We need our own servo motor for the wheels and lifts of battery-driven warehouse vehicles. It's a 60 mm frame low-voltage AC servo: 200 W continuous at 3,000 rpm from a 48 V supply, 1.91 N m for a few seconds, and 17-bit absolute position within a turn. We'd build 20,000 a year. I want the factory cost near 45 euros, or the vehicle people will keep buying in. The vehicle has its own parking brake, so the motor needn't hold when the power is off.

It has to drop into the usual mounting: 60 mm square flange, four M5 bolts on a 70 mm circle, 50 h7 pilot 3 mm high, and a 14 h6 shaft reaching 30 mm out with a 5 mm key and an M5 thread in its end. It bolts to an aluminium plate, at least 250 mm square and 6 mm thick, in air up to 40 °C. Keep it within 85 mm behind the mounting face, 18 mm above any side face, and 1 kg without cables. Belts pull sideways with 245 N at mid-shaft, and I want 15,000 hours from the bearings at that load. Couplings can push the shaft inward with 70 N. The vehicles get hosed down, so IP65. Somebody will also tug the feedback cable, so allow 30 N there.

The drive is fixed. It has a 4-way power plug good for 17 A and a 9-way feedback plug with 5 V and RS-485. We're a normal motor factory: presses, winding, CNC turning and milling, grinding, gear cutting, sheet metal, welding, plastics and rubber moulding, with regular suppliers for castings of every kind, forgings, extrusions, sintered parts, springs, magnets, boards and bearings.

# The design

## What 200 W asks of a 60 mm frame

Rated torque is 200 W / 314 rad/s = 0.64 N m; the peak is three times that. The belt pulls 15 mm in front of the mounting face. Behind that face there are 85 mm for seal, two bearings, winding and encoder, so these must nest. The vehicle has its own parking brake, so none is fitted here. A parking brake doesn't hold a raised load, so each lift needs a brake of its own that closes when the power fails. Several points in these notes, two of them on the vehicle, must be settled before release, and the model that follows settles none of them.

## Choices that set the layout

| Question | Chosen | Alternative, and why it loses |
|---|---|---|
| Rotor | Inside | Outside: an air gap of larger diameter gives more torque, but winding heat must leave through the hub, and a second shell is needed against water |
| Stator | Twelve teeth, wound singly | One-piece ring, needle-wound: a 2.2 mm lane for the needle leaves room for at most 17 turns of 24. Copper loss rises from 19 W to at least 27 W |
| Body | Die-cast aluminium | Milled: a 60 x 60 x 58 mm block weighs 0.56 kg, mostly chips, which the cost aim rules out. Iron has 2.6 times the density |
| Position | Magnet and angle chip | Optical disc: dearer, and less tolerant of dirt and axial shift |
| Power outlet | Fixed lead through a gland | Sealed connector standing on the body: with its mating plug it is over 18 mm high, and it adds a pair of contacts to pay for |

## Torque from 23 mm of iron

Twelve teeth with ten poles give 60 cogging steps a turn, against 24 with eight poles. One step is 6°, so two magnet rows set 3° apart cancel its main part.

The stator is 54 mm outside and 32.5 mm in the bore, with 46 sheets of 0.5 mm. The rotor is 31.75 mm over its sleeve, which leaves a 0.375 mm gap. Rated torque needs a gap shear of 0.64 / (2π x 0.0159² x 0.023) = 17.5 kPa, moderate for neodymium magnets.

Each coil has 24 turns of 0.8 mm wire, with four coils in series a phase. I estimate a flux linkage of 12.2 mWb.

| Quantity | Working | Result |
|---|---|---|
| Torque per ampere | 1.5 x 5 x 0.0122 x √2 | 0.13 N m/A |
| Rated current | 0.64 / 0.13, plus losses | 5.2 A |
| Line voltage at 3,000 rpm | 1,571 x 0.0122 x √1.5 | 23.5 V, of 34 V available |
| Copper loss, cold | 3 x 5.2² x 0.24 Ω | 19 W |

Peak torque takes about 16.5 A, because the teeth saturate. That estimate is only 3% inside the plug's 17 A, so the current at 1.91 N m must be worked out from the field and measured. If it is higher, the stack must grow, for which 9 mm of length are free.

## Getting the heat and torque into the flange

The stator is shrunk 0.1 mm tight into the housing. With the widest bore at 100 °C, 0.1 − 0.03 − 54 x 80 x 9.8e-6 = 0.028 mm remains, so contact holds if the closed ring is less than that under size. A 2 mm pin in a groove of the top tooth also keys it: 1.91 N m / 0.027 m = 71 N, or 23 MPa in shear.

Total loss is about 38 W. I estimate 85 °C at the housing and 110 °C in the winding on the stated plate. Such a housing burns at a touch, so the vehicle must keep hands off it with a vented guard, and both temperatures have to be measured under that guard.

## A shaft that takes the belt

The bearing centres lie 7.3 and 51.5 mm behind the mounting face. The front one carries 245 x (15 + 51.5) / 44.2 = 369 N, the rear one 124 N. A 6002 (C = 5.85 kN) lasts (5,850 / 369)³ million turns, or 22,000 hours at 3,000 rpm. The shaft's highest bending stress is at the front bearing: 245 x 22.3 / 331 mm³ = 16.5 MPa. Even tripled for the steps' sharp corners that is 50 MPa, against some 250 MPa that C45 bears in rotating bending. At the step just in front of it, where the shaft is 14 mm, it is 245 x 17.3 / 269 mm³ = 15.7 MPa.

The 32 mm front bearing passes through the 32.5 mm stator bore. It can go in after the hot stator and be changed later. A shoulder and a circlip hold it. An inward push reaches it through the press fit: even 1 µm of interference holds about 3.2 MPa x 424 mm² x 0.12 = 160 N. The rear 6000 floats, preloaded with 40 N by a wave washer. Its boss reaches through the ring-shaped connection board, which saves length.

## Keeping the hose out

- Shaft: a 14 mm FKM lip seal, main lip outward, on the hardened and ground 14 h6 itself. A track for a 15 mm seal would have to reach the lip, 2.2 mm in front of the mounting face, and take at least that from the hub's 30 mm.
- Rear shield: a 1 mm O-ring in a 0.8 mm deep recess.
- Encoder cover: a 1 mm silicone gasket. Four pads stop the cover at 0.8 mm.
- Power hood: a silicone base, 3.2 mm free. Four stops set it to 2.7 mm.
- Leads: a squeezed bush in the gland; an O-ring and potting at the encoder elbow.

## Seventeen bits behind the rear bearing

A 6 mm disc magnet sits in a brass hub on the shaft end, 2.2 mm from the board. The angle chip, which isn't in the model yet, takes up part of that gap. One of 131,072 steps is 0.0027°; real accuracy depends on centring and calibration. The board has a notch for a key post, so it fits one way only.

## Two leads

Three phase cores run unbroken through the silicone base to terminals soldered into the ring board. The earth core ends under its own screw on bare housing metal. The gland points forward and 20° aside, so the lead has to turn off sideways before it meets the mounting plate.

The feedback lead leaves through a rigid elbow. A steel keeper inside the cover grips its neck. A 30 N lift at the elbow's 12 mm end bends that neck to about 25 MPa. The groove's sharp corners, heat and moisture are not in that sum, so the elbow must be pulled hot and wet; if it cracks, the neck must be thicker. A slack loop lets the cover come off before the plug is pulled.

## How 20,000 a year shapes the pieces

| Pieces | Material | Process | What it asks |
|---|---|---|---|
| Housing, shield, cover | A380 | Die-cast, painted, machined | Draft; stock on seats and joints |
| Stator and rotor laminations | M400-50A | Stamped, bonded | One outline each |
| Shaft | C45 | Turned, milled, hardened, ground | Steps falling away from the collar |
| Balance rings, encoder hub | Brass C360 | Turned | Simple bores |
| Magnet sleeve | Stainless 304 | Sawn tube | Stock tube size |
| Elbow keeper | Stainless 304 | Stamped | One bend |
| End caps | PPS-GF40 | Moulded | Open draw |
| Hood, elbow | PA6-GF30 V0 | Moulded | Slides for bores |
| Gland nut | PA6 | Moulded | Thread shallow enough to strip |
| Hood base; gland bush | Silicone; NBR | Moulded | Squeeze set by neighbours |
| Liners; separators, labels | PET film | Creased; die-cut | One U section; flat blanks |
| Cover gasket | Silicone | Die-cut | One thickness |
| Coils | Enamelled copper | Wound | Access all round |
| Two boards | FR4 | Etched | Heavy copper in the ring board |

Bearings, seals, magnets, screws, terminals and plugs are bought.

## Building it from the rear

1. Bond, insulate and wind each tooth. Close the ring, add separators and impregnate.
2. Fit the pin, heat the housing to 170 °C and slide in the stator. The bore grows about 0.18 mm, more than the 0.1 mm interference.
3. After cooling, fit the front bearing and circlip, then the power lead, ring board, hood and gland.
4. Insert the finished rotor; add O-ring, washer and shield.
5. Press in the lip seal over a sleeve that covers the keyway.
6. Fit hub and encoder board, plug in, close the cover and store the zero angle.

The encoder and both bearings can be reached for service. Changing the power lead is a factory job: its terminals come out only with the ring board, whose 24 coil ends must be unsoldered.

## Check against the brief

| Target | Verdict |
|---|---|
| 60 mm mounting and shaft | Met but for the 5 mm key, which isn't in the model and must be added to the bought parts: 60 mm flange, four M5 holes on 70 mm, pilot 50 h7 x 3 mm, 5 mm keyway, M5 thread; the shaft is 14 h6 over the full 30 mm |
| 200 W, 3,000 rpm, 48 V at 40 °C | 23.5 of 34 V; winding estimated at 110 °C, where class F allows 155 °C; to be tested |
| 1.91 N m peak | To be tested |
| 17-bit absolute position | Open: a 17-bit chip has to be chosen; accuracy to be tested |
| 85 mm long | Met: 55 + 4.5 + 0.8 + 15.7 = 76 mm |
| 18 mm above a side face | Met: 15.4 mm at the gland nut |
| 1 kg | About 0.8 kg estimated; to be weighed |
| 245 N, 15,000 h | Fatigue life met by calculation: 22,000 h; the grease's life in the warm motor is to be tested |
| 70 N inward | Met by calculation, but the shaft can shift; see below |
| IP65 | To be tested |
| 30 N on feedback cable | Not shown; to be tested hot and wet |
| Drive's plugs and signals | 4 and 9 ways, as asked; peak current to be measured, RS-485 chip and protocol to be settled with the drive's maker |
| 45 euros | Not costed yet, which must be done before release; castings, stampings and the magnetic encoder serve it |

Trade-offs, and what stays open:

- An inward push above the 40 N preload can shift the shaft by the circlip's 0.1 mm play and the front bearing's own. The chip must leave the magnet room for that.
- There is no temperature sensor, so the drive must limit current and time. A stall at 16.5 A puts 3 x 16.5² x 0.24 = 196 W into cold copper, and 265 W at 110 °C; unless a test shows that the fixed drive cuts it off before the winding is damaged, the motor needs a sensor that the drive can read.
- The power plug has only an estimated 0.5 A in hand at peak current, which is not yet settled.
- Only 0.9 mm of metal separates a shield screw's hole from a hood screw's.
- Beside the cover's top screw, the gasket seals on a land only about 1.8 mm wide.
- The gland thread fits only its own nut.

design.py (build123d, millimetres) builds the pieces and their assembly, and ends with product, the parts list, where each made piece names the folder of its shop programs. Its other words: bodies: what moves as one, the first standing still; joins: how the copies of a body hold; joints: a tree, each at 0 in the pose drawn; flexible: thin and springy; cables: drawn only; order: each copy with the way it comes from, and how far; show: about six seconds of the product at work; stands: false if it is held, hung or bolted down; mounted: what a wall, door or bench holds; carries: the load of its use; yearly: how many are made in a year; spec: the ratings, loads, sizes and flows of such a product; lead: screwed in along its way; drives: what moves each axis; tools: tool points with their payload. Part 1 of 2:

FILE: design.py
"""Low-voltage AC servo motor: 60 mm frame, 200 W, 48 V, 3,000 rpm, with a 17-bit magnetic encoder.

Pieces on the motor's axis are drawn with z along it, toward the shaft's tip, and y up. Stations ("_AT") count back from the mounting face.
"""

import math
from functools import cache

from build123d import *


# Flange of the 60 mm servo frame
FRAME = 60
FLANGE_T = 7
FLANGE_R = 4
FLANGE_EDGE = 0.4
BOLT_CIRCLE = 70
BOLT_HOLE = 5.5  # for M5
PILOT_D = 50  # h7
PILOT_H = 3
RECESS_D = 44
RECESS_DEPTH = 3.7
RECESS_LEDGE = 0.6
BOSS_D = 27.4
RIBS = 6
RIB_W = 4.6
RIB_DROP = 0.7
POCKET_R = 1.2

# Body outline: a side face between two lobes, four times, and a relief at each corner for the mounting bolts
HOUSING_L = 55
LOBE = 19.2  # half the width of a side face
RELIEF = 24.2  # where a ledge meets the corner's slanted face
SCOOP = 0.9  # the reliefs deepen toward the flange, for the bolt heads
SCOOP_AT, SCOOP_RAMP = 25, 6
HOLLOW_MOUTH, HOLLOW_D = 8, 11.6  # there the slanted face is hollowed round the bolt
EDGE_R = 0.8
SCREW_OUT, SCREW_ASIDE = 26.8, 16  # the middle of a lobe; the lobes take the shield's and the cover's screws in turn
COVER_SCREW = (27.4, 16.6)  # out and aside
TOP_SCREW = (26.5, 15.4)  # the top one stands further in, so that shield, gasket and cover fit one way only

# Casting and moulding
STOCK = 0.5  # on machined faces
DRAFT = 3
SKIN_DRAFT = 1.5
COVER_DRAFT = 1.2
CORE_DRAFT = 1.3
MOULD_DRAFT = 1
RIB_DRAFT = 0.5
CAST_R = 0.8
LEAD_IN = 0.4
EDGE_BREAK = 0.3

# Threads: ISO metric coarse, with their tap drills and ISO 273 clearance holes
M25, M25_DRILL, M25_CLEAR = 2.5, 2.05, 2.9
M3, M3_DRILL, M3_CLEAR = 3, 2.5, 3.4
M5, M5_DRILL = 5, 4.2
SHIELD_THREAD, COVER_THREAD = 6.4, 5.4  # in the top lobes their holes end short of the hood's screws
CHIP_ROOM = 1.5  # drilled beyond a blind thread

# Front bearing 6002, which passes through the stator's bore, with its circlip DIN 472, and the lip seal
FRONT_BORE, FRONT_D, FRONT_W, FRONT_BALL = 15, 32, 9, 4.8
FRONT_BEARING_AT = 2.8
CIRCLIP_T, CIRCLIP_GROOVE, CIRCLIP_SLOT, CIRCLIP_EDGE = 1.2, 33.7, 1.3, 2.6  # the last is the standard's length of bore behind the groove
CIRCLIP_AT = FRONT_BEARING_AT + FRONT_W
SEAT_END_AT = CIRCLIP_AT + CIRCLIP_SLOT + CIRCLIP_EDGE + EDGE_BREAK
SEAT_WALL = 3
SEAT_SHOULDER_D, SEAT_RELIEF = 29, 0.4  # it touches the outer ring only
FRONT_WALL = 4.5
BEARING_PRESS = 0.005  # both seats on the shaft are k5, for bearings with C3 clearance
SEAL_D, SEAL_W = 22, 4
SEAL_PRESS = 0.2  # its rubber jacket is this much larger than the bore
SEAL_SPRING_D = 0.7  # over the coils of its garter spring
SEAL_TRACK_AT = 2.3  # the shaft keeps its 14 h6 back to here, and the seal runs on it; the front bearing passes over without scoring it
SEAL_AT = 1.2  # its floor
SEAL_SHOULDER_D = 18

# Stator: twelve separate teeth, each a bonded pack of laminations that is wound by itself before the ring is closed
STATOR_D, STATOR_BORE = 54, 32.5
STATOR_AT = 21.2
LAMINATION_T, LAMINATIONS = 0.5, 46
STACK = LAMINATION_T * LAMINATIONS
STATOR_PRESS = 0.1  # on diameter; in the widest H7 bore 0.07, and 0.028 of that is left at 100 C
TEETH = 12
TOOTH_W = 3.7
SHOE, YOKE = 17.1, 24.1  # from the axis to both ends of a tooth's flank
SLOT_MOUTH = 1.8
SLOT_R = 0.3
TONGUE = 0.5  # a vee on one end of each yoke enters the next
BACK_GROOVE_W, BACK_GROOVE_DEPTH = 2.2, 1.1  # the winder grips here, and the top tooth runs on the housing's pin
STATOR_PIN_D, STATOR_PIN_L, STATOR_PIN_AT = 2, 4, 42.2  # ISO 8746
STATOR_PIN_HEAD, STATOR_PIN_HEAD_H = 3.5, 1.2
PIN_D, PIN_L, PIN_R, PIN_PLAY = 1, 1.5, 24.7, 0.1  # the pin of each end cap enters the yoke

# Insulation: a liner on each flank and a cap on each end of a tooth, and a separator between coils of different phases
LINER, LINER_PLAY = 0.2, 0.02
LINER_W, LINER_LEG = YOKE - SHOE - 2 * LINER_PLAY, 2.7  # a U channel of film, creased cold from the roll
LINER_LAP = 0.7  # past each end of the pack, along the cap
SEPARATOR_LAP = 4
SADDLE, SADDLE_R = 1.3, 0.6  # under the coil's end
INNER_FENCE_H, INNER_FENCE_W = 3.6, 5.6
FENCE_H, FENCE_T, FENCE_W = 4.2, 1.1, 9.2
REST_H, REST_W, REST_ASIDE = 7.6, 2.4, 3  # a post under the ring board
PEG_H, PEG_W, PEG_PLAY = 1.2, 1.2, 0.1

# Coil: 24 turns in four layers, each in the grooves of the one below. The fourth stands above the liner's leg, and keeps 1.1 from the yoke
WIRE, WIRE_PITCH, WIRE_BEND = 0.8, 0.87, 1.2  # the pitch is the wire over its enamel
LAYERS = ((0, 7), (6.5, 7), (0, 7), (5.5, 4))  # its first place on a flank, in wires from the shoe, and how many; the coil's first and last hold half a turn
LAYER_RISE = WIRE_PITCH * math.cos(math.radians(30))
# The turns cross over at the front end, each this many wires high, and the last of a layer climbs on to the next
CROSSINGS = (0, 0, 0, 0, 0, 0, 0.8, 1.8, 1.2, 1, 1, 1, 1, 1.8, 2.8, 2.3, 2, 2, 2.2, 2.8, 3.8, 4.6, 3.4, 3)
LEAD_JOG, JOG_FROM, JOG_TO = 0.9, 1, 2.8  # the start of the wire steps out from under the upper layers
COIL_X = SHOE + LINER + LINER_PLAY + WIRE_PITCH / 2
COIL_Y = TOOTH_W / 2 + LINER + LINER_PLAY + WIRE_PITCH / 2
COIL_START, COIL_FINISH = (17.3, 3.6), (17.7, -1)  # where its ends pass through the ring board

# Ring board, with a terminal for each phase on its front face
BOARD_T = 1.6
RING_D, RING_BORE = 51, 32.6
RING_AT = STATOR_AT + STACK + REST_H
WIRE_HOLE, LEG_HOLE = 1.05, 1
PHASE_PITCH, PHASE_X, PHASE_AT = 3.4, -3.2, 50.4  # the row of terminals, between two rests
PHASE_XS = [PHASE_X + k * PHASE_PITCH for k in (-1, 0, 1)]
TERMINAL_Y = 22.8  # the cores are insulated down to here, so that bare metal stays 2 from housing and shield
LEG_D, LEG_DEPTHS = 0.8, (0.6, 2.2)  # below the barrel's mouth

# Rotor: ten poles in two rows
POLES = 10
ROTOR_FLAT = 13.05
RIDGE_W, RIDGE_R = 0.8, 13.7
SKEW = 3  # between the rows, against cogging
TANG_W, TANG_H, TANG_PLAY = 3, 1.2, 0.1
SLEEVE_D, SLEEVE_T, SLEEVE_L = 31.75, 0.25, 26.4  # tube of 1 1/4 x 0.010 inch
GLUE_GAP = 0.05
MAGNET_W, MAGNET_T, MAGNET_EDGE, MAGNET_L = 7.5, 2.5, 2, 11.4
BALANCE_D, BALANCE_T = SLEEVE_D - 2 * SLEEVE_T - GLUE_GAP, 2

# Shaft
SHAFT_D, SHAFT_OUT = 14, 30  # h6
KEY_W, KEY_DEPTH, KEYWAY_L = 5, 3, 25  # for a DIN 6885 key 5 x 5, which goes in with the customer's hub
KEY_ANGLE = 215
TIP_THREAD, TIP_DRILLED = 12, 15
TIP_SINK = 6
TIP_CHAMFER = 0.6
COLLAR_D = 19.4
CORE_SEAT_D, CORE_PRESS = 16, 0.03  # ground
CORE_SEAT_AT = STATOR_AT - BALANCE_T
CORE_SEAT_END_AT = STATOR_AT + STACK + BALANCE_T + 0.5
TANG_GROOVE_FLOOR = CORE_SEAT_D / 2 - TANG_H - 2 * TANG_PLAY
TANG_GROOVE_AT = STATOR_AT - TANG_W / 2
REAR_SHOULDER_D = 13
STUB_D, STUB_AT, STUB_END_AT = 8, 56.5, 64.5

# Rear shield, bearing 6000 and wave washer
SHIELD_T = 4.5
SPIGOT_H, SPIGOT_BORE, SPIGOT_PLAY = 3, 51.8, 0.01  # h6 in the stator's H7 bore: it centres the rear bearing
SHIELD_WEB = 3
ORING_CORD, ORING_WIDTH, ORING_DEPTH = 1, 1.35, 0.8
REAR_BORE, REAR_D, REAR_W, REAR_BALL = 10, 26, 8, 4.8
REAR_BEARING_AT = 47.5
REAR_BOSS_D = 29.6
WASHER_D, WASHER_BORE, WASHER_T, WASHER_H = 25.6, 21.4, 0.3, 1.4
WASHER_AT = REAR_BEARING_AT + REAR_W + WASHER_H
SHIELD_HOLE = 17
POST_D, POST_H, POST_PITCH, POST_ANGLE, POST_THREAD = 6.4, 10, 29, 45, 6
KEY_POST_D, KEY_POST_R, KEY_POST_ANGLE, KEY_POST_PLAY = 3, 18.2, -20, 0.6  # it stands in a notch of the board, which so fits one way only
KEY_POST_H = POST_H + BOARD_T + 0.4
LUG_H, LUG_T, LUG_PLAY = 2, 2, 0.15  # they centre gasket and cover

# Gasket and encoder cover
GASKET_T, GASKET_FITTED = 1, 0.8
PAD_D, PAD_R, PAD_PLAY = 4, 26, 0.4  # the cover is screwed down onto four pads, which set the squeeze
COVER_AT = HOUSING_L + SHIELD_T + GASKET_FITTED
COVER_L = 15.7
COVER_END, COVER_WALL = 2, 2.7
ROOM_D, ROOM_ARM = 49, 20
NOTCH = 3.2  # from a screw's axis to the walls of its notch
FRONT_NOTCH, REAR_NOTCH = 3.7, 3.5

# Encoder
HUB_D, HUB_BORE_L, HUB_FLOOR, HUB_PLAY = 14, 7, 0.8, 0.03
HUB_SCREW, SET_SCREW_L = 4.9, 3
DISC_D, DISC_T = 6, 2
HUB_AT = STUB_END_AT - HUB_BORE_L
HUB_L = HUB_BORE_L + HUB_FLOOR + DISC_T
ENCODER_D, ENCODER_HOLE = 38, 3.2
ENCODER_AT = HOUSING_L + SHIELD_T + POST_H
SOCKET_W, SOCKET_L, SOCKET_H, SOCKET_PITCH, SOCKET_Y = 8.3, 4.1, 4.3, 1.25, 15.2  # JST GH, four ways
SOCKET_WALL, PLUG_OUT = 0.6, 2

# Encoder outlet: a rigid elbow, sealed by an O-ring and locked by a keeper inside the cover
ELBOW_AT = 65.8
ELBOW_D, ELBOW_H, ELBOW_L, ELBOW_TURN = 7.4, 7, 12, -35
ELBOW_COLLAR, ELBOW_COLLAR_H = 9.4, 3.5
ELBOW_STEM, ELBOW_PLAY, ELBOW_SQUARE, ELBOW_RIM = 7, 0.1, 5, 1.6
ELBOW_BORE, ELBOW_MOUTH = 2.8, 5.6
ELBOW_STOP = 4  # the lead's jacket ends this far from the corner
ELBOW_SPOT = 0.3  # its seat is spot-faced
KEEPER_T, KEEPER_FROM, KEEPER_TO, KEEPER_PRONG = 0.8, 0.5, 9.3, 1.7  # from the gasket face
KEEPER_SCREW, KEEPER_TAB_W, KEEPER_TAB_R = (-7.8, 21.8), 5, 2
KEEPER_BOSS, KEEPER_BOSS_R, KEEPER_SEAT, KEEPER_THREAD = 5.6, 2.5, 6, 5
KEEPER_CUTTER = 3  # it takes the draft off the wall over the keeper
ENCODER_LEAD, SIGNAL_CORE = 5.4, 0.8
SIGNAL_BEND = 3.3 * SIGNAL_CORE
LOOP_R, LOOP_W, LOOP_FROM, LOOP_TO = 21.6, 6.4, 55, 15  # the cores' slack in the cover, between two angles

# Power hood and gland
HOOD_AT = 45.8
HOOD_W, HOOD_L, HOOD_SHOULDER, HOOD_R = 21, 15.4, 7.2, 1
HOOD_TOP_W, HOOD_TOP_L, HOOD_H = 17, 10, 11.4
HOOD_WALL = 2
FOOT_W, EAR_L, EAR_H, EAR_ROOT_R = 31.4, 6, 2.5, 1
HEEL = 0.7  # more sealing land behind the slot
HOOD_SCREWS, HOOD_SCREW_ROOM = 26, 5.8
HOOD_THREAD, HOOD_DRILLED = 3.6, 4.4  # blind, so that no water passes along the screws
STOP_L, STOP_W, STOP_X, STOP_Y, STOP_PLAY = 3.6, 1.3, 12.7, 2.2, 0.1  # each ear stands on two stops, which set the squeeze
BASE_T, BASE_FITTED = 3.2, 2.7
NECK_D, NECK_Z, NECK_TURN = 14.2, 5.3, 20  # the neck lies level, and is swung aside
NECK_L = 13.4  # from the hood's middle to its shoulder
NECK_BORE = 7.6
# The gland's thread is moulded on both pieces, and so shallow that the warm nut strips off its core
GLAND_THREAD, GLAND_PITCH, GLAND_DEPTH, GLAND_FLANK = 12, 1.25, 0.35, 30
GLAND_PLAY, GLAND_RIDGE = 0.05, 0.54  # over the crests, and the ridge's width at half its height
GLAND_TURNS, GLAND_START, GLAND_THREAD_L = 3, 0.9, 5.4  # the last two from the shoulder
NECK_END = NECK_L + GLAND_THREAD_L
NUT_D, NUT_L, NUT_RING_L, NUT_FLATS, NUT_MOUTH = 14.8, 10, 6.5, 12.5, 8.4
NUT_GAP = 0.4  # to the shoulder, left for tightening
NUT_AT = NECK_L + NUT_GAP
NUT_RIBS, NUT_RIB_H = 28, 0.2
NUT_END = 1.4
BUSH_D, BUSH_BORE, BUSH_L = 9.8, 6.2, 4.2
POWER_LEAD, POWER_CORE = 6.5, 1.9
JACKET_FROM, FAN_AT = 12, 8  # along the neck: where the jacket ends, and where the cores part

# The lead's three phases run unbroken through the hood's base, which is their grommet, to the ring board. Its earth is screwed to the housing
BARREL_D, BARREL_L = 2.4, 3.2  # of the crimped terminals
CORE_SQUEEZE = 0.1  # of the rubber round each core, on diameter
LEAD_SLOT_W, NOSE_PLAY, NOSE_L = 4, 0.2, 3.2
LEAD_SLOT_L = 2 * PHASE_PITCH + LEAD_SLOT_W
EARTH_X, EARTH_AT, EARTH_TURN = 5.4, 45.6, 15
EARTH_SEAT_D, EARTH_SPOT = 6, 0.2  # spot-faced through the paint
EYE_D, EYE_HOLE, EYE_T, EYE_REACH, EYE_RISE = 5, 2.7, 0.5, 4.1, 1.2  # the earth's terminal: its barrel stands upright beside the screw
CORE_BEND, LEAD_BEND = 3.1 * POWER_CORE, 3.4 * POWER_LEAD
LEAD_RUN, LEAD_CORNER = 16, (53, 8, 66)  # from gland and plug to the lead's first bends, and its corner between them
POWER_WAYS, FEEDBACK_WAYS = (2, 5.7), (3, 4.14)  # rows and pitch of the leads' plugs
PLUG_BODY, PLUG_NOSE = 14, 10

# Labels on the side face: their middles behind the mounting face and below the axis
FILM = 0.1
SEAL_LABEL_W, SEAL_LABEL_H, SEAL_LABEL_AT, SEAL_LABEL_DROP = 22, 13.5, 59.5, 1.5
WARNING_SIDE, WARNING_AT, WARNING_DROP = 14, 32.4, 3.8

UP = (Align.CENTER, Align.CENTER, Align.MIN)
DOWN = (Align.CENTER, Align.CENTER, Align.MAX)
TOP = Plane((0, FRAME / 2, 0), x_dir=(-1, 0, 0), z_dir=(0, 1, 0))  # the motor's top face; its y runs toward the shaft's tip


def lean(height, degrees):
    """How far a drafted wall leans over its height."""
    return height * math.tan(math.radians(degrees))


def turned(x, y, degrees):
    c, s = math.cos(math.radians(degrees)), math.sin(math.radians(degrees))
    return (x * c - y * s, x * s + y * c)


def around(points, count):
    """The points, repeated evenly round the axis, with their corner radii."""
    return [(*turned(x, y, 360 * k / count), *radius) for k in range(count) for x, y, *radius in points]


def oblong(x0, x1, y0, y1, *radius):
    return [(x0, y0, *radius), (x1, y0, *radius), (x1, y1, *radius), (x0, y1, *radius)]


def centred(width, length, *radius):
    return oblong(-width / 2, width / 2, -length / 2, length / 2, *radius)


def face_of(points):
    clockwise = sum(a[0] * b[1] - b[0] * a[1] for a, b in zip(points, [*points[1:], points[0]])) < 0
    face = Face(Wire.make_polygon([p[:2] for p in (points[::-1] if clockwise else points)]))
    for radius in sorted({p[2] for p in points if len(p) > 2}):
        corners = [Vector(p[:2]) for p in points if p[2:] == (radius,)]
        face = face.fillet_2d(radius, [v for v in face.vertices() if any((Vector(v) - c).length < 1e-6 for c in corners)])
    return face


class Outline(BaseSketchObject):
    """A polygon through (x, y) or (x, y, corner radius)."""

    def __init__(self, points, mode=Mode.ADD):
        super().__init__(face_of(points), mode=mode)


class Drafted(BasePartObject):
    """An outline extruded from z = start to z = end, with its walls leaning in by the draft angle."""

    def __init__(self, points, start, end, angle, mode=Mode.ADD):
        prism = Solid.extrude_taper(face_of(points), (0, 0, abs(end - start)), angle)
        super().__init__(Pos(0, 0, start) * (prism if end > start else prism.mirror(Plane.XY)), mode=mode)


def body_outline(scoop=0):
    side, lobe, relief = FRAME / 2, LOBE - scoop, RELIEF - scoop / 2
    root = lobe + lean(side - relief, DRAFT)
    return around([(side, lobe, EDGE_R), (relief, root, EDGE_R), (root, relief, EDGE_R), (lobe, side, EDGE_R)], 4)


def notch_outline(lobe, grow=0):
    """Room for the head of the screw in the upper (1) or lower (-1) lobe of the +x side."""
    x, y, x_out, y_out = SCREW_OUT - NOTCH - grow, lobe * (SCREW_ASIDE - NOTCH - grow), FRAME / 2 + NOTCH, lobe * (LOBE + NOTCH)
    return [(x, y, NOTCH / 2), (x_out, y), (x_out, y_out), (x, y_out)]


SHIELD_SCREWS = around([(SCREW_OUT, -SCREW_ASIDE)], 4)
COVER_SCREWS = [turned(*(TOP_SCREW if angle == 90 else COVER_SCREW), angle) for angle in (0, 90, 180, 270)]
BOLTS = around([turned(BOLT_CIRCLE / 2, 0, 45)], 4)
POSTS = around([turned(POST_PITCH / 2, 0, POST_ANGLE)], 2)
KEY_POST = turned(KEY_POST_R, 0, KEY_POST_ANGLE)
PADS = around([turned(PAD_R, 0, 45)], 4)
EARS = [(-HOOD_SCREWS / 2, 0), (HOOD_SCREWS / 2, 0)]


# ---------------------------------------------------------------- housing, rear shield and cover

@cache
def housing_casting():
    """Its origin is the middle of the mounting face."""
    rear, floor, rib_top = -HOUSING_L - STOCK, PILOT_H - RECESS_DEPTH, PILOT_H - RIB_DROP
    pilot, recess, boss, ledge = PILOT_D / 2 + STOCK, RECESS_D / 2, BOSS_D / 2, RECESS_D / 2 - RECESS_LEDGE
    bore, seat, seal = (STATOR_D - STOCK) / 2, FRONT_D / 2, SEAL_D / 2 - STOCK
    shoulder, relief, well = -FRONT_BEARING_AT - STOCK, SEAT_RELIEF - FRONT_BEARING_AT, SEAT_END_AT - FRONT_WALL
    with BuildPart() as casting:
        # Flange; its back is the bolt heads' seat, and has no draft
        with BuildSketch(Plane.XY.offset(STOCK)):
            RectangleRounded(FRAME, FRAME, FLANGE_R)
        extrude(amount=-STOCK - FLANGE_T)
        chamfer(casting.faces().sort_by(Axis.Z)[-1].edges(), STOCK + FLANGE_EDGE)
        # Body
        with BuildSketch(Plane.XY.offset(SCOOP_RAMP - SCOOP_AT)):
            Outline(body_outline(SCOOP))
        extrude(amount=SCOOP_AT - SCOOP_RAMP - FLANGE_T + 1)
        with BuildSketch(Plane.XY.offset(SCOOP_RAMP - SCOOP_AT)):
            Outline(body_outline(SCOOP))
        with BuildSketch(Plane.XY.offset(-SCOOP_AT)):
            Outline(body_outline())
        loft(ruled=True)
        with BuildSketch(Plane.XY.offset(-SCOOP_AT)):
            Outline(body_outline())
        extrude(amount=rear + SCOOP_AT)
        with Locations(*[(x, y, SCOOP_RAMP - SCOOP_AT) for x, y in BOLTS]):
            Cone(HOLLOW_MOUTH / 2, HOLLOW_D / 2, SCOOP_RAMP, align=DOWN, mode=Mode.SUBTRACT)
            Cylinder(HOLLOW_D / 2, SCOOP_AT - SCOOP_RAMP - FLANGE_T, align=UP, mode=Mode.SUBTRACT)
        # Pilot, and the ribbed recess in it
        with BuildSketch(Plane.XZ):
            Outline([(0, 0), (pilot + 2, 0), (pilot + 2, STOCK), (pilot + lean(PILOT_H, DRAFT), STOCK, CAST_R), (pilot, PILOT_H), (0, PILOT_H)])
        revolve(axis=Axis.Z)
        with BuildSketch(Plane.XZ):
            Outline([(boss, PILOT_H), (boss + lean(RIB_DROP, DRAFT), rib_top), (recess - lean(RIB_DROP, DRAFT), rib_top), (recess, PILOT_H)])
        revolve(axis=Axis.Z, mode=Mode.SUBTRACT)
        with BuildPart(mode=Mode.SUBTRACT) as pockets:
            with BuildSketch(Plane.XY.offset(rib_top)) as mouths:
                Circle(ledge)
                Circle(boss + lean(RIB_DROP, DRAFT), mode=Mode.SUBTRACT)
                with PolarLocations(recess / 2, RIBS):
                    Rectangle(recess, RIB_W, mode=Mode.SUBTRACT)
                fillet(mouths.vertices(), POCKET_R)
            extrude(amount=floor - rib_top, taper=DRAFT)
            fillet(pockets.edges().group_by(Axis.Z)[0], CAST_R)
        # Stator room, bearing boss and seal bore
        with BuildSketch(Plane.XZ):
            Outline([(0, rear), (bore, rear), (bore - lean(-FRONT_WALL - rear, CORE_DRAFT), -FRONT_WALL, 1.5), (seat + SEAT_WALL + lean(well, DRAFT), -FRONT_WALL, 1.5),
                     (seat + SEAT_WALL, -SEAT_END_AT, CAST_R), (seat - STOCK / 2, -SEAT_END_AT), (seat - STOCK / 2 - lean(well, SKIN_DRAFT), shoulder, CAST_R),
                     (SEAT_SHOULDER_D / 2, shoulder), (SEAT_SHOULDER_D / 2 - STOCK, relief), (SEAL_SHOULDER_D / 2 + 0.2, relief),
                     (SEAL_SHOULDER_D / 2, STOCK - SEAL_AT), (seal - lean(SEAL_W, DRAFT), STOCK - SEAL_AT), (seal, PILOT_H), (0, PILOT_H)])
        revolve(axis=Axis.Z, mode=Mode.SUBTRACT)
    return casting.part


@cache
def make_housing():
    pilot, seal, seat, bore, groove, c = PILOT_D / 2, SEAL_D / 2, FRONT_D / 2, STATOR_D / 2, CIRCLIP_GROOVE / 2, LEAD_IN
    with BuildPart() as housing:
        add(housing_casting())
        # Mounting face, pilot and seal bore
        with BuildSketch(Plane.XZ):
            Outline([(FRAME, 0), (pilot, 0), (pilot, PILOT_H - c), (pilot - c - 1, PILOT_H + 1), (FRAME, PILOT_H + 1)])
            Outline([(0, -SEAL_AT), (seal, -SEAL_AT), (seal, PILOT_H - c), (seal + c + 1, PILOT_H + 1), (0, PILOT_H + 1)])
        revolve(axis=Axis.Z, mode=Mode.SUBTRACT)
        # Rear face, O-ring recess and stator seat; the core's draft leaves its shoulder
        with BuildSketch(Plane.XZ):
            ring = ORING_DEPTH - HOUSING_L
            Outline([(0, -STATOR_AT), (bore, -STATOR_AT), (bore, ring + EDGE_BREAK), (bore + EDGE_BREAK, ring), (bore + ORING_WIDTH, ring),
                     (bore + ORING_WIDTH, -HOUSING_L), (FRAME, -HOUSING_L), (FRAME, -HOUSING_L - 1), (0, -HOUSING_L - 1)])
        revolve(axis=Axis.Z, mode=Mode.SUBTRACT)
        # Bearing seat with its circlip groove
        with BuildSketch(Plane.XZ):
            Outline([(0, -FRONT_BEARING_AT), (seat, -FRONT_BEARING_AT), (seat, -CIRCLIP_AT), (groove, -CIRCLIP_AT), (groove, -CIRCLIP_AT - CIRCLIP_SLOT),
                     (seat, -CIRCLIP_AT - CIRCLIP_SLOT), (seat, EDGE_BREAK - SEAT_END_AT), (seat + EDGE_BREAK + 1, -SEAT_END_AT - 1), (0, -SEAT_END_AT - 1)])
        revolve(axis=Axis.Z, mode=Mode.SUBTRACT)
        with Locations(*BOLTS):
            Cylinder(BOLT_HOLE / 2, FLANGE_T + 1, align=DOWN, mode=Mode.SUBTRACT)
        for places, d, drill, thread in ((SHIELD_SCREWS, M3, M3_DRILL, SHIELD_THREAD), (COVER_SCREWS, M25, M25_DRILL, COVER_THREAD)):
            with Locations(*[(x, y, -HOUSING_L) for x, y in places]):
                Cylinder(d / 2, thread, align=UP, mode=Mode.SUBTRACT)
                Cylinder(drill / 2, thread + CHIP_ROOM, align=UP, mode=Mode.SUBTRACT)
        # Under the hood: the slot for the phases, the hole for the stator's pin, and the earth's thread with its bare seat
        with BuildSketch(TOP):
            with Locations((-PHASE_X, -PHASE_AT)):
                SlotOverall(LEAD_SLOT_L, LEAD_SLOT_W)
            with Locations((-EARTH_X, -EARTH_AT)):
                Circle(M25 / 2)
            with Locations((0, -STATOR_PIN_AT)):
                Circle(STATOR_PIN_D / 2)
        extrude(amount=-FRAME / 4, mode=Mode.SUBTRACT)
        with Locations(TOP.location * Pos(-EARTH_X, -EARTH_AT)):
            Cylinder(EARTH_SEAT_D / 2, EARTH_SPOT, align=DOWN, mode=Mode.SUBTRACT)
        with Locations(*[TOP.location * Pos(x, -HOOD_AT) for x, _ in EARS]):
            Cylinder(M25 / 2, HOOD_THREAD, align=DOWN, mode=Mode.SUBTRACT)
            Cylinder(M25_DRILL / 2, HOOD_DRILLED, align=DOWN, mode=Mode.SUBTRACT)
    return housing.part


@cache
def shield_casting():
    """Its origin lies on the face that meets the housing."""
    boss, boss_h, floor, web = REAR_BOSS_D / 2, HOUSING_L - REAR_BEARING_AT, HOUSING_L - WASHER_AT + STOCK, SHIELD_WEB - SHIELD_T
    seat, spigot, lug, back = (REAR_D - STOCK) / 2, STATOR_D / 2 + STOCK, ROOM_D / 2 - LUG_PLAY, -SHIELD_T
    with BuildPart() as casting:
        Drafted(body_outline(), STOCK, back, SKIN_DRAFT)
        # Spigot and bearing boss, with a trough between them
        with Locations((0, 0, web - 1)):
            Cylinder(SPIGOT_BORE / 2, SHIELD_T, align=UP, mode=Mode.SUBTRACT)
        with BuildSketch(Plane.XZ):
            Outline([(0, web - 1), (spigot + 1.5, web - 1), (spigot + 1.5, STOCK), (spigot + lean(SPIGOT_H, DRAFT), STOCK, CAST_R), (spigot, SPIGOT_H), (SPIGOT_BORE / 2, SPIGOT_H),
                     (SPIGOT_BORE / 2 - lean(SPIGOT_H - web, DRAFT), web, 1.5), (boss + lean(boss_h - web, SKIN_DRAFT), web, 1.5), (boss, boss_h), (0, boss_h)])
        revolve(axis=Axis.Z)
        with BuildSketch(Plane.XZ):
            Outline([(0, boss_h), (seat, boss_h), (seat - lean(boss_h - floor, DRAFT), floor, CAST_R), (SHIELD_HOLE / 2 + lean(floor - back, DRAFT), floor), (SHIELD_HOLE / 2, back), (0, back)])
        revolve(axis=Axis.Z, mode=Mode.SUBTRACT)
        # Four lugs and four pads for the cover, and two posts and a key post for the encoder board
        with BuildPart():
            with BuildSketch(Plane.XZ):
                Outline([(lug - LUG_T, back), (lug, back), (lug - lean(LUG_H, DRAFT), back - LUG_H + LEAD_IN), (lug - LEAD_IN, back - LUG_H), (lug - LUG_T + lean(LUG_H, DRAFT), back - LUG_H)])
            revolve(axis=Axis.Z)
            with PolarLocations(0, 2, angular_range=180):
                Drafted(centred(FRAME, ROOM_ARM), back - LUG_H, back, DRAFT, mode=Mode.SUBTRACT)
        with Locations(*[(x, y, back) for x, y in PADS]):
            Cone(PAD_D / 2 - lean(GASKET_FITTED, DRAFT), PAD_D / 2, GASKET_FITTED, align=DOWN)
        with Locations(*[(x, y, back) for x, y in POSTS]):
            Cone(POST_D / 2, POST_D / 2 + lean(POST_H + STOCK, DRAFT), POST_H + STOCK, align=DOWN)
        fillet(casting.edges(Select.LAST).group_by(Axis.Z)[-1], CAST_R)
        with Locations((*KEY_POST, back)):
            Cone(KEY_POST_D / 2, KEY_POST_D / 2 + lean(KEY_POST_H, DRAFT), KEY_POST_H, align=DOWN)
        ends = casting.edges(Select.LAST).group_by(Axis.Z)
        fillet(ends[0] + ends[-1], LEAD_IN)
    return casting.part


@cache
def make_shield():
    spigot, seat, boss_h, floor, c = (STATOR_D - SPIGOT_PLAY) / 2, REAR_D / 2, HOUSING_L - REAR_BEARING_AT, HOUSING_L - WASHER_AT, LEAD_IN
    with BuildPart() as shield:
        add(shield_casting())
        with BuildSketch(Plane.XZ):  # joint face, spigot and bearing seat
            Outline([(FRAME, 0), (spigot, 0), (spigot, SPIGOT_H - c), (spigot - c - 1, SPIGOT_H + 1), (FRAME, SPIGOT_H + 1)])
            Outline([(0, floor), (seat, floor), (seat, boss_h - c), (seat + c + 1, boss_h + 1), (0, boss_h + 1)])
        revolve(axis=Axis.Z, mode=Mode.SUBTRACT)
        with Locations(*SHIELD_SCREWS):
            Cylinder(M3_CLEAR / 2, SHIELD_T, align=DOWN, mode=Mode.SUBTRACT)
        with Locations(*COVER_SCREWS):
            Cylinder(M25_CLEAR / 2, SHIELD_T, align=DOWN, mode=Mode.SUBTRACT)
        with Locations(*[(x, y, -SHIELD_T - POST_H) for x, y in POSTS]):
            Cylinder(POST_D, 2 * STOCK, align=DOWN, mode=Mode.SUBTRACT)
            Cylinder(M3 / 2, POST_THREAD, align=UP, mode=Mode.SUBTRACT)
            Cylinder(M3_DRILL / 2, POST_THREAD + CHIP_ROOM, align=UP, mode=Mode.SUBTRACT)
    return shield.part


ELBOW_DEPTH = ELBOW_AT - COVER_AT
ELBOW_SEAT, KEEPER_WALL = FRAME / 2 - ELBOW_SPOT, FRAME / 2 - COVER_WALL  # the two machined faces of the cover's top wall
ELBOW_HOLES = [(ELBOW_COLLAR + 2 * ELBOW_PLAY, ELBOW_SPOT), (ELBOW_STEM + 2 * ORING_DEPTH, ELBOW_SPOT + ORING_WIDTH), (ELBOW_STEM + ELBOW_PLAY, COVER_WALL + 1)]
KEEPER_HALF = (ELBOW_SQUARE + ELBOW_PLAY) / 2 + KEEPER_PRONG
KEEPER_TAB = (KEEPER_SCREW[0] - KEEPER_TAB_W / 2, KEEPER_SCREW[0] + KEEPER_TAB_W / 2)
KEEPER_PASSES = [(KEEPER_TAB[0], -KEEPER_HALF, KEEPER_SEAT - KEEPER_T), (-KEEPER_HALF, KEEPER_HALF, KEEPER_TO + STOCK)]  # of the cutter: from, to and depth


@cache
def cover_hollow():
    """The room for the encoder, with a bay and a boss for the keeper, and the notches over the shield's screws."""
    depth, (x, y), boss = COVER_L - COVER_END, KEEPER_SCREW, KEEPER_BOSS / 2
    with BuildPart() as hollow:
        with BuildSketch(Plane.XY.offset(STOCK)) as room:
            Circle(ROOM_D / 2)
            with PolarLocations(0, 2, angular_range=180):
                Rectangle(FRAME - 2 * COVER_WALL, ROOM_ARM)
            fillet(room.vertices(), 2)
        extrude(amount=-depth - STOCK)
        draft(hollow.faces().filter_by(Axis.Z, reverse=True), Plane.XY, -DRAFT)
        Drafted(oblong(x - 2 * boss, x + boss, y - boss, FRAME / 2, KEEPER_BOSS_R), -depth, -KEEPER_SEAT, DRAFT, mode=Mode.SUBTRACT)
        fillet(hollow.edges(Select.NEW).filter_by(lambda edge: edge.bounding_box().size.Z > 1), 1.5)
        fillet(hollow.edges().group_by(Axis.Z)[0], CAST_R)
        Drafted(oblong(KEEPER_TAB[0] - KEEPER_CUTTER / 2 - LEAD_IN, 0, y - boss - 1, KEEPER_WALL - 0.1, 1.5), STOCK, -KEEPER_SEAT, DRAFT)
        with PolarLocations(0, 4):
            Drafted(notch_outline(-1, lean(FRONT_NOTCH, DRAFT)), STOCK, -FRONT_NOTCH, DRAFT)
    return hollow.part


@cache
def cover_casting():
    """Its origin lies on the gasket face."""
    with BuildPart() as casting:
        Drafted(body_outline(), STOCK, -COVER_L, COVER_DRAFT)
        fillet(casting.faces().sort_by(Axis.Z)[0].edges(), LEAD_IN)
        with PolarLocations(0, 4):
            Drafted(notch_outline(1, lean(REAR_NOTCH, DRAFT)), -COVER_L, REAR_NOTCH - COVER_L, DRAFT, mode=Mode.SUBTRACT)
        add(cover_hollow(), mode=Mode.SUBTRACT)
    return casting.part


@cache
def make_cover():
    with BuildPart() as cover:
        add(cover_casting())
        Box(2 * FRAME, 2 * FRAME, 2 * STOCK, align=UP, mode=Mode.SUBTRACT)  # the gasket face is milled
        with Locations(*COVER_SCREWS):
            Cylinder(M25_CLEAR / 2, COVER_L, align=DOWN, mode=Mode.SUBTRACT)
        # For the elbow: its seat, the O-ring's recess and the stem's hole
        with Locations(TOP.location * Pos(0, -ELBOW_DEPTH)):
            for d, depth in ELBOW_HOLES:
                Cylinder(d / 2, depth, align=DOWN, mode=Mode.SUBTRACT)
        # For the keeper: a flat on the wall, and its screw's thread
        for start, end, depth in KEEPER_PASSES:
            with BuildSketch():
                with Locations(((start + end) / 2, KEEPER_WALL - KEEPER_CUTTER / 2)):
                    SlotCenterToCenter(end - start, KEEPER_CUTTER)
            extrude(amount=-depth, mode=Mode.SUBTRACT)
        with Locations((*KEEPER_SCREW, -KEEPER_SEAT)):
            Cylinder(M25 / 2, KEEPER_THREAD, align=DOWN, mode=Mode.SUBTRACT)
            Cylinder(M25_DRILL / 2, KEEPER_THREAD + CHIP_ROOM, align=DOWN, mode=Mode.SUBTRACT)
    return cover.part


def gasket_outline():
    """The body's outline, less the lobes in which the shield's screws sit."""
    floor, near = SCREW_OUT - NOTCH, SCREW_ASIDE - NOTCH
    lobe, root = body_outline()[:2]
    return around([(FRAME / 2, -near, EDGE_R), lobe, root, (root[0] + root[1] - floor, floor, EDGE_R), (near, floor, NOTCH / 2)], 4)


def make_gasket():
    with BuildPart() as gasket:
        with BuildSketch():
            Outline(gasket_outline())
            Circle(ROOM_D / 2, mode=Mode.SUBTRACT)
            for diagonal in (45, -45):  # notches for the pads
                SlotCenterToCenter(2 * PAD_R, PAD_D + PAD_PLAY, rotation=diagonal, mode=Mode.SUBTRACT)
            with Locations(*COVER_SCREWS):
                Circle(M25_CLEAR / 2, mode=Mode.SUBTRACT)
        extrude(amount=GASKET_T)
    return gasket.part


# ---------------------------------------------------------------- stator

SLOT_SLOPE = math.tan(math.radians(180 / TEETH))  # of the slot's middle line, beside the tooth along +x


def tooth_side(way):
    """From the tip of the shoe, along the flank and the yoke, to the end of the joint with the next (1) or the last (-1) tooth."""
    half, bore, outside = 180 / TEETH, STATOR_BORE / 2, (STATOR_D + STATOR_PRESS) / 2
    root = math.hypot(YOKE, YOKE * SLOT_SLOPE)
    tip = turned(math.sqrt(bore ** 2 - (SLOT_MOUTH / 2) ** 2), -SLOT_MOUTH / 2, half)
    side = [tip, (SHOE, SHOE * SLOT_SLOPE - SLOT_MOUTH / 2 * root / YOKE), (SHOE, TOOTH_W / 2, SLOT_R), (YOKE, TOOTH_W / 2, SLOT_R),
            turned(root, 0, half), turned((root + outside) / 2, way * TONGUE, half), turned(outside, 0, half)]
    return [(x, way * y, *radius) for x, y, *radius in side]


BACK_GROOVE = oblong(STATOR_D / 2 - BACK_GROOVE_DEPTH, FRAME, -BACK_GROOVE_W / 2, BACK_GROOVE_W / 2)


def make_stator_lamination():
    """One tooth, along +x, with its twelfth of the yoke."""
    with BuildPart() as lamination:
        with BuildSketch():
            Outline([*tooth_side(-1), (FRAME, 0), *tooth_side(1)[::-1]])
            Circle((STATOR_D + STATOR_PRESS) / 2, mode=Mode.INTERSECT)
            Circle(STATOR_BORE / 2, mode=Mode.SUBTRACT)
            Outline(BACK_GROOVE, mode=Mode.SUBTRACT)
            with Locations((PIN_R, 0)):
                Circle((PIN_D + PIN_PLAY) / 2, mode=Mode.SUBTRACT)
        extrude(amount=LAMINATION_T)
    return lamination.part


LINER_L = STACK + 2 * LINER_LAP
LINER_BACK = ((SHOE + YOKE) / 2, TOOTH_W / 2 + LINER_PLAY)


@cache
def make_liner():
    """Its back lies on the tooth's flank. One leg shuts half of the slot's mouth, and the other lines the yoke. The creases are drawn sharp"""
    with BuildPart() as liner:
        with BuildSketch():
            with Locations(LINER_BACK):
                Outline(oblong(-LINER_W / 2, LINER_W / 2, 0, LINER_LEG))
                Outline(oblong(LINER - LINER_W / 2, LINER_W / 2 - LINER, LINER, LINER_LEG), mode=Mode.SUBTRACT)
        extrude(amount=LINER_L / 2, both=True)
    return liner.part


SEPARATOR_FROM, SEPARATOR_TO = (math.hypot(x, x * SLOT_SLOPE) for x in (SHOE + LINER + 3 * LINER_PLAY, YOKE - LINER - 3 * LINER_PLAY))
SEPARATOR = oblong(SEPARATOR_FROM, SEPARATOR_TO, -STACK / 2 - SEPARATOR_LAP, STACK / 2 + SEPARATOR_LAP, 1)


def make_separator():
    with BuildPart() as separator:
        with BuildSketch():
            Outline(SEPARATOR)
        extrude(amount=LINER)
    return separator.part


PEG = oblong(YOKE + 0.15, YOKE + FENCE_T - 0.1, REST_ASIDE - PEG_W / 2, REST_ASIDE + PEG_W / 2)


@cache
def make_end_cap():
    """It lies on the end of a tooth at z = 0, between the liners. The inner fence is short on one side, where the wire starts."""
    bore, back, flank, shoe_tip = STATOR_BORE / 2, YOKE + FENCE_T, TOOTH_W / 2, tooth_side(-1)[1][1]
    with BuildPart() as cap:
        with BuildSketch(Plane.YZ.offset(SHOE - LINER)):
            Outline([(-flank, 0), (flank, 0), (flank, SADDLE, SADDLE_R), (-flank, SADDLE, SADDLE_R)])
        extrude(amount=YOKE - SHOE + 2 * LINER)
        Drafted(oblong(bore, SHOE, shoe_tip, shoe_tip + INNER_FENCE_W), 0, INNER_FENCE_H, RIB_DRAFT)
        Drafted(oblong(YOKE, back, -FENCE_W / 2, FENCE_W / 2), 0, FENCE_H, RIB_DRAFT)
        # The rest and the peg for the ring board
        inset = lean(FENCE_H, RIB_DRAFT)
        Drafted(oblong(YOKE + inset, back - inset, REST_ASIDE - REST_W / 2, REST_ASIDE + REST_W / 2), FENCE_H, REST_H, RIB_DRAFT)
        Drafted(PEG, REST_H, REST_H + PEG_H, RIB_DRAFT)
        with Locations((PIN_R, 0)):
            Cone(PIN_D / 2 - lean(PIN_L, DRAFT), PIN_D / 2, PIN_L, align=DOWN)
    return cap.part


def coil_corners():
    """The corners of the wire's path round the tooth along +x. Both ends rise through the ring board, at +z."""
    end, tip = STACK / 2 + SADDLE + WIRE_PITCH / 2, STACK / 2 + REST_H + BOARD_T + WIRE
    places = [(COIL_X + WIRE_PITCH * (first - k if layer % 2 else first + k), layer * LAYER_RISE) for layer, (first, count) in enumerate(LAYERS) for k in range(count)]
    top, aside = end + places[-1][1], COIL_X - LEAD_JOG
    corners = [(*COIL_START, tip), (*COIL_START, STACK / 2 + REST_H - WIRE), (aside, COIL_Y, top), (aside, COIL_Y, STACK / 2 + JOG_TO), (COIL_X, COIL_Y, STACK / 2 + JOG_FROM)]
    for level, (x, rise), (next_x, next_rise) in zip(CROSSINGS, places, places[1:]):
        y, next_y, front = COIL_Y + rise, COIL_Y + next_rise, -end - level * WIRE_PITCH
        corners += [(x, y, front), (next_x, -next_y, front), (next_x, -next_y, end + next_rise), (next_x, next_y, end + next_rise)]
    return corners[:-1] + [(*COIL_FINISH, top + WIRE_PITCH / 4), (*COIL_FINISH, tip)]


def bends(corners, radius):
    """For each corner of a wire: where its bend starts, its middle, and where it ends."""
    points = [Vector(c) for c in corners]
    for before, corner, after in zip(points, points[1:], points[2:]):
        back, on = (before - corner).normalized(), (after - corner).normalized()
        half = math.radians(back.get_angle(on)) / 2
        leg = radius / math.tan(half)
        yield corner + back * leg, corner + (back + on).normalized() * (radius / math.sin(half) - radius), corner + on * leg


@cache
def make_coil():
    corners = coil_corners()
    with BuildPart() as coil:
        with BuildLine() as path:
            last = corners[0]
            for start, middle, end in bends(corners, WIRE_BEND):
                Line(last, start)
                ThreePointArc(start, middle, end)
                last = end
            Line(last, corners[-1])
        with BuildSketch(Plane(corners[0])):
            Circle(WIRE / 2)
        sweep(path=path.wire())
    return coil.part


# The ring board is drawn as seen from the rear
PHASE_PADS = [[(-x, TERMINAL_Y - depth) for depth in LEG_DEPTHS] for x in PHASE_XS]
PEG_NOTCH = oblong(PEG[0][0] - PEG_PLAY, RING_D / 2 + 1, PEG[0][1] - PEG_PLAY, PEG[2][1] + PEG_PLAY, 0.5)


@cache
def ring_board_sketch():
    with BuildSketch() as sketch:
        Circle(RING_D / 2)
        Circle(RING_BORE / 2, mode=Mode.SUBTRACT)
        with PolarLocations(0, TEETH):
            Outline(PEG_NOTCH, mode=Mode.SUBTRACT)
    return sketch.sketch


def make_ring_board():
    with BuildPart() as board:
        with BuildSketch():
            add(ring_board_sketch())
            with Locations(*around([COIL_START, COIL_FINISH], TEETH)):
                Circle(WIRE_HOLE / 2, mode=Mode.SUBTRACT)
            with Locations(*[pad for pads in PHASE_PADS for pad in pads]):
                Circle(LEG_HOLE / 2, mode=Mode.SUBTRACT)
        extrude(amount=BOARD_T)
    return board.part


# ---------------------------------------------------------------- rotor

# Each step of the shaft: its diameter, and the z at which it ends toward the rear
SHAFT_STEPS = [(SHAFT_D, -SEAL_TRACK_AT), (FRONT_BORE + BEARING_PRESS, -CIRCLIP_AT), (COLLAR_D, -CORE_SEAT_AT), (CORE_SEAT_D + CORE_PRESS, -CORE_SEAT_END_AT),
               (REAR_SHOULDER_D, -REAR_BEARING_AT), (REAR_BORE + BEARING_PRESS, -STUB_AT), (STUB_D - HUB_PLAY, -STUB_END_AT)]


def shaft_outline(steps=SHAFT_STEPS):
    """(radius, z) from the tip to the rear end, with a chamfer on each outer corner."""
    points, c = [(steps[0][0] / 2 - TIP_CHAMFER, SHAFT_OUT), (steps[0][0] / 2, SHAFT_OUT - TIP_CHAMFER)], EDGE_BREAK
    for (d, z), (following, _) in zip(steps, steps[1:] + [(0, 0)]):
        if following > d:
            points += [(d / 2, z), (following / 2 - c, z), (following / 2, z - c)]
        else:
            points += [(d / 2, z + c), (d / 2 - c, z), (following / 2, z)]
    return points


@cache
def make_shaft():
    """The keyway and the groove for the core's tangs lie toward +x."""
    with BuildPart() as shaft:
        with BuildSketch(Plane.XZ):
            Outline([(0, SHAFT_OUT), *shaft_outline()])
        revolve(axis=Axis.Z)
        with Locations((0, 0, SHAFT_OUT)):
            CounterSinkHole(M5 / 2, TIP_SINK / 2, TIP_THREAD, counter_sink_angle=60)
            Cylinder(M5_DRILL / 2, TIP_DRILLED, align=DOWN, mode=Mode.SUBTRACT)
        with BuildSketch(Plane.YZ.offset(SHAFT_D / 2 - KEY_DEPTH)):
            with Locations((0, SHAFT_OUT)):
                SlotOverall(2 * KEYWAY_L, KEY_W, rotation=90)
        extrude(amount=KEY_W, mode=Mode.SUBTRACT)
        with BuildSketch(Plane.YZ.offset(TANG_GROOVE_FLOOR)):
            with Locations((0, -CORE_SEAT_END_AT)):
                SlotOverall(2 * (CORE_SEAT_END_AT - TANG_GROOVE_AT), TANG_W, rotation=90)
        extrude(amount=KEY_W, mode=Mode.SUBTRACT)
    return shaft.part


def rotor_outline():
    """Ten flats with a ridge between each two. They stand half the skew off the tang, so that the second stack is the first turned over."""
    half = math.radians(180 / POLES)
    foot = (ROTOR_FLAT - RIDGE_W / 2 * math.sin(half)) / math.cos(half)
    ridge = [(foot, -RIDGE_W / 2), (RIDGE_R, -RIDGE_W / 2), (RIDGE_R, RIDGE_W / 2), (foot, RIDGE_W / 2)]
    return around([turned(x, y, 180 / POLES + SKEW / 2) for x, y in ridge], POLES)


def tang_outline():
    half = (TANG_W - TANG_PLAY) / 2
    return oblong(CORE_SEAT_D / 2 - TANG_H, CORE_SEAT_D / 2 + 1, -half, half, SLOT_R)


def make_rotor_lamination():
    with BuildPart() as lamination:
        with BuildSketch():
            Outline(rotor_outline())
            Circle(CORE_SEAT_D / 2, mode=Mode.SUBTRACT)
            Outline(tang_outline())
        extrude(amount=LAMINATION_T)
    return lamination.part

def make_balance_ring():
    with BuildPart() as ring:
        with BuildSketch():
            Circle(BALANCE_D / 2)
            Circle(CORE_SEAT_D / 2, mode=Mode.SUBTRACT)
        extrude(amount=BALANCE_T)
        chamfer(ring.edges().filter_by(GeomType.CIRCLE), EDGE_BREAK)
    return ring.part


def make_sleeve():
    with BuildPart() as sleeve:
        with BuildSketch():
            Circle(SLEEVE_D / 2)
            Circle(SLEEVE_D / 2 - SLEEVE_T, mode=Mode.SUBTRACT)
        extrude(amount=SLEEVE_L / 2, both=True)
    return sleeve.part


# ---------------------------------------------------------------- encoder

def make_hub():
    """Its origin lies on the face that slides onto the shaft first."""
    with BuildPart() as hub:
        Cylinder(HUB_D / 2, HUB_L, align=DOWN)
        Cylinder(STUB_D / 2, HUB_BORE_L, align=DOWN, mode=Mode.SUBTRACT)
        with Locations((0, 0, -HUB_L)):
            Cylinder((DISC_D + GLUE_GAP) / 2, DISC_T, align=UP, mode=Mode.SUBTRACT)
        rims = hub.edges().filter_by(GeomType.CIRCLE).group_by(Axis.Z)
        chamfer(rims[0] + rims[-1], EDGE_BREAK)
        for way in ((1, 0, 0), (0, 1, 0)):
            with BuildSketch(Plane((0, 0, -HUB_SCREW), z_dir=way)):
                Circle(M3 / 2)
            extrude(amount=HUB_D, mode=Mode.SUBTRACT)
    return hub.part


@cache
def encoder_board_sketch():
    with BuildSketch() as sketch:
        Circle(ENCODER_D / 2)
        with Locations(Location(KEY_POST, KEY_POST_ANGLE) * Pos(KEY_POST_D / 2, 0)):
            SlotCenterToCenter(KEY_POST_D, KEY_POST_D + KEY_POST_PLAY, mode=Mode.SUBTRACT)
    return sketch.sketch


def make_encoder_board():
    with BuildPart() as board:
        with BuildSketch():
            add(encoder_board_sketch())
            with Locations(*POSTS):
                Circle(ENCODER_HOLE / 2, mode=Mode.SUBTRACT)
        extrude(amount=BOARD_T)
    return board.part


ELBOW_GRIP = ELBOW_SEAT - KEEPER_WALL
ELBOW_GROOVE = KEEPER_T + ELBOW_PLAY / 2
ELBOW_FOOT = -ELBOW_GRIP - ELBOW_GROOVE - ELBOW_RIM
ELBOW_LEG = Plane((0, 0, ELBOW_H), x_dir=(1, 0, 0), z_dir=(0, -1, 0))  # a section through the level leg, x along it


@cache
def elbow_upright_bore():  # for the cores
    r, top = ELBOW_BORE / 2, ELBOW_H + ELBOW_BORE / 2
    with BuildPart() as bore:
        with BuildSketch(Plane.XZ):
            Outline([(0, ELBOW_FOOT), (r + lean(top - ELBOW_FOOT, RIB_DRAFT), ELBOW_FOOT), (r, top, 1), (0, top)])
        revolve(axis=Axis.Z)
    return bore.part


@cache
def elbow_level_bore():  # the jacket goes in to the step; then both bores are potted with epoxy, which seals and anchors the lead
    mouth, step = ELBOW_MOUTH / 2, ELBOW_MOUTH / 2 - 0.5
    with BuildPart() as bore:
        with BuildSketch(ELBOW_LEG):
            Outline([(0, 0), (0, step - 0.1), (ELBOW_STOP, step), (ELBOW_STOP, mouth - lean(ELBOW_L - ELBOW_STOP, RIB_DRAFT)), (ELBOW_L, mouth), (ELBOW_L, 0)])
        revolve(axis=Axis(ELBOW_LEG.origin, ELBOW_LEG.x_dir))
    return bore.part


@cache
def make_elbow():
    """It stands on the cover at z = 0; the lead leaves along +x."""
    stem, collar, r, c = ELBOW_STEM / 2, ELBOW_COLLAR / 2, ELBOW_D / 2, LEAD_IN
    with BuildPart() as elbow:
        with BuildSketch(Plane.XZ):
            Outline([(0, ELBOW_FOOT), (stem - c, ELBOW_FOOT), (stem, ELBOW_FOOT + c), (stem, 0), (collar, 0),
                     (collar, ELBOW_COLLAR_H - 0.8, 1), (r + 0.2, ELBOW_COLLAR_H), (r + 0.2, ELBOW_H + r + 0.2, r), (0, ELBOW_H + r + 0.2)])
        revolve(axis=Axis.Z)
        with BuildSketch(Plane.YZ):
            with Locations((0, ELBOW_H)):
                Circle(r)
        extrude(amount=ELBOW_L)
        # The keeper's groove leaves a square, of which two corners are shaved along the mould's pull
        with BuildSketch(Plane.XY.offset(-ELBOW_GRIP)):
            Circle(collar)
            with BuildSketch(mode=Mode.SUBTRACT):
                Rectangle(ELBOW_SQUARE, ELBOW_SQUARE, rotation=-ELBOW_TURN)
                Rectangle(ELBOW_SQUARE / math.cos(math.radians(ELBOW_TURN)), ELBOW_COLLAR, mode=Mode.INTERSECT)
        extrude(amount=-ELBOW_GROOVE, mode=Mode.SUBTRACT)
        add([elbow_upright_bore(), elbow_level_bore()], mode=Mode.SUBTRACT)
    return elbow.part


KEEPER_BEND_AT = KEEPER_SEAT - 2 * KEEPER_T  # its inside radius is one thickness
KEEPER_DROP = KEEPER_WALL - KEEPER_SCREW[1]


def keeper_fork(tab_end, *radius):
    """The fork that straddles the elbow's square, y toward the cover's end, with the tab beside it."""
    (left, right), slot, root = KEEPER_TAB, KEEPER_HALF - KEEPER_PRONG, ELBOW_DEPTH - (ELBOW_SQUARE + ELBOW_PLAY) / 2
    r = KEEPER_T / 2
    return [(left, KEEPER_FROM, r), (KEEPER_HALF, KEEPER_FROM, r), (KEEPER_HALF, KEEPER_TO, r), (slot, KEEPER_TO, 2 * r), (slot, root), (-slot, root), (-slot, KEEPER_TO, 2 * r),
            (-KEEPER_HALF, KEEPER_TO, r), (-KEEPER_HALF, root, r), (right, root, r), (right, tab_end, *radius), (left, tab_end, *radius)]


@cache
def make_keeper():
    """Its origin lies where the cover's gasket face meets the wall, which is z = 0; the tab hangs down to the screw."""
    t, (left, right) = KEEPER_T, KEEPER_TAB
    with BuildPart() as keeper:
        with BuildSketch():
            Outline(keeper_fork(KEEPER_BEND_AT))
        extrude(amount=-t)
        revolve(keeper.faces().filter_by(Plane.XZ).filter_by(lambda face: abs(face.center().Y - KEEPER_BEND_AT) < 0.01), Axis((0, KEEPER_BEND_AT, -2 * t), (-1, 0, 0)), 90)
        with BuildSketch(Plane.XZ.offset(-KEEPER_SEAT)):
            end = -KEEPER_DROP - KEEPER_TAB_W / 2
            Outline([(left, -2 * t), (left, end, KEEPER_TAB_R), (right, end, KEEPER_TAB_R), (right, -2 * t)])
            with Locations((KEEPER_SCREW[0], -KEEPER_DROP)):
                Circle(M25_CLEAR / 2, mode=Mode.SUBTRACT)
        extrude(amount=t)
    return keeper.part


# ---------------------------------------------------------------- power outlet: z up, the neck toward -y

NECK = Location((0, 0, NECK_Z), (0, 0, NECK_TURN)) * Rot(90, 0, 0)  # z along the neck, from the hood's middle
NECK_ROOT = 2  # where the neck and its bore start, inside the hood


def foot_outline():
    side = [(HOOD_W / 2, -HOOD_L / 2), (FOOT_W / 2, -EAR_L / 2), (FOOT_W / 2, EAR_L / 2), (HOOD_W / 2, HOOD_L / 2 + HEEL)]
    return [(x, y, HOOD_R) for x, y in side] + [(-x, y, HOOD_R) for x, y in side[::-1]]


@cache
def hood_block(wall=0):
    """Upright walls under a hipped roof; with a wall, the room inside them."""
    knee, slope = HOOD_SHOULDER - wall / 3, lean(HOOD_SHOULDER, MOULD_DRAFT)
    with BuildPart() as block:
        for z, width, length, inset in ((0, HOOD_W, HOOD_L, wall), (knee, HOOD_W, HOOD_L, wall + slope), (HOOD_H - wall, HOOD_TOP_W, HOOD_TOP_L, wall / 2)):
            with BuildSketch(Plane.XY.offset(z)):
                RectangleRounded(width - 2 * inset, length - 2 * inset, HOOD_R)
        loft(ruled=True)
    return block.part


@cache
def neck_bore():
    with BuildPart() as bore:
        with Locations(NECK * Pos(0, 0, NECK_ROOT)):
            Cone(NECK_BORE / 2, NECK_BORE / 2 + lean(NECK_END - NECK_ROOT, RIB_DRAFT), NECK_END - NECK_ROOT, align=UP)
    return bore.part


@cache
def gland_ridge(root, way):
    """The thread's ridge, standing out (1) or in (-1) from the radius of its root. It starts on +x at z = 0."""
    half = lambda height: GLAND_RIDGE / 2 - lean(height - GLAND_DEPTH / 2, GLAND_FLANK)
    with BuildPart() as ridge:
        with BuildSketch(Plane.XZ) as section:
            Outline([(root + way * height, side * half(height)) for height, side in ((-0.1, -1), (GLAND_DEPTH, -1), (GLAND_DEPTH, 1), (-0.1, 1))])
        turn = sweep(section.sketch, Edge.make_helix(GLAND_PITCH, GLAND_PITCH, root), is_frenet=True, mode=Mode.PRIVATE)
        with Locations(*[(0, 0, k * GLAND_PITCH) for k in range(GLAND_TURNS)]):
            add(turn)
    return ridge.part


def ears_outline(inset):
    """Both ears, with the fillets by which they run into the side walls."""
    tip, side, wall = FOOT_W / 2 - inset, EAR_L / 2 - inset, HOOD_W / 2 - 0.2
    half = [(tip, side, HOOD_R), (wall, side, EAR_ROOT_R), (wall, HOOD_L / 2 - 2 * HOOD_R)]
    return around([(x, -y, *radius) for x, y, *radius in half[::-1]] + half, 2)
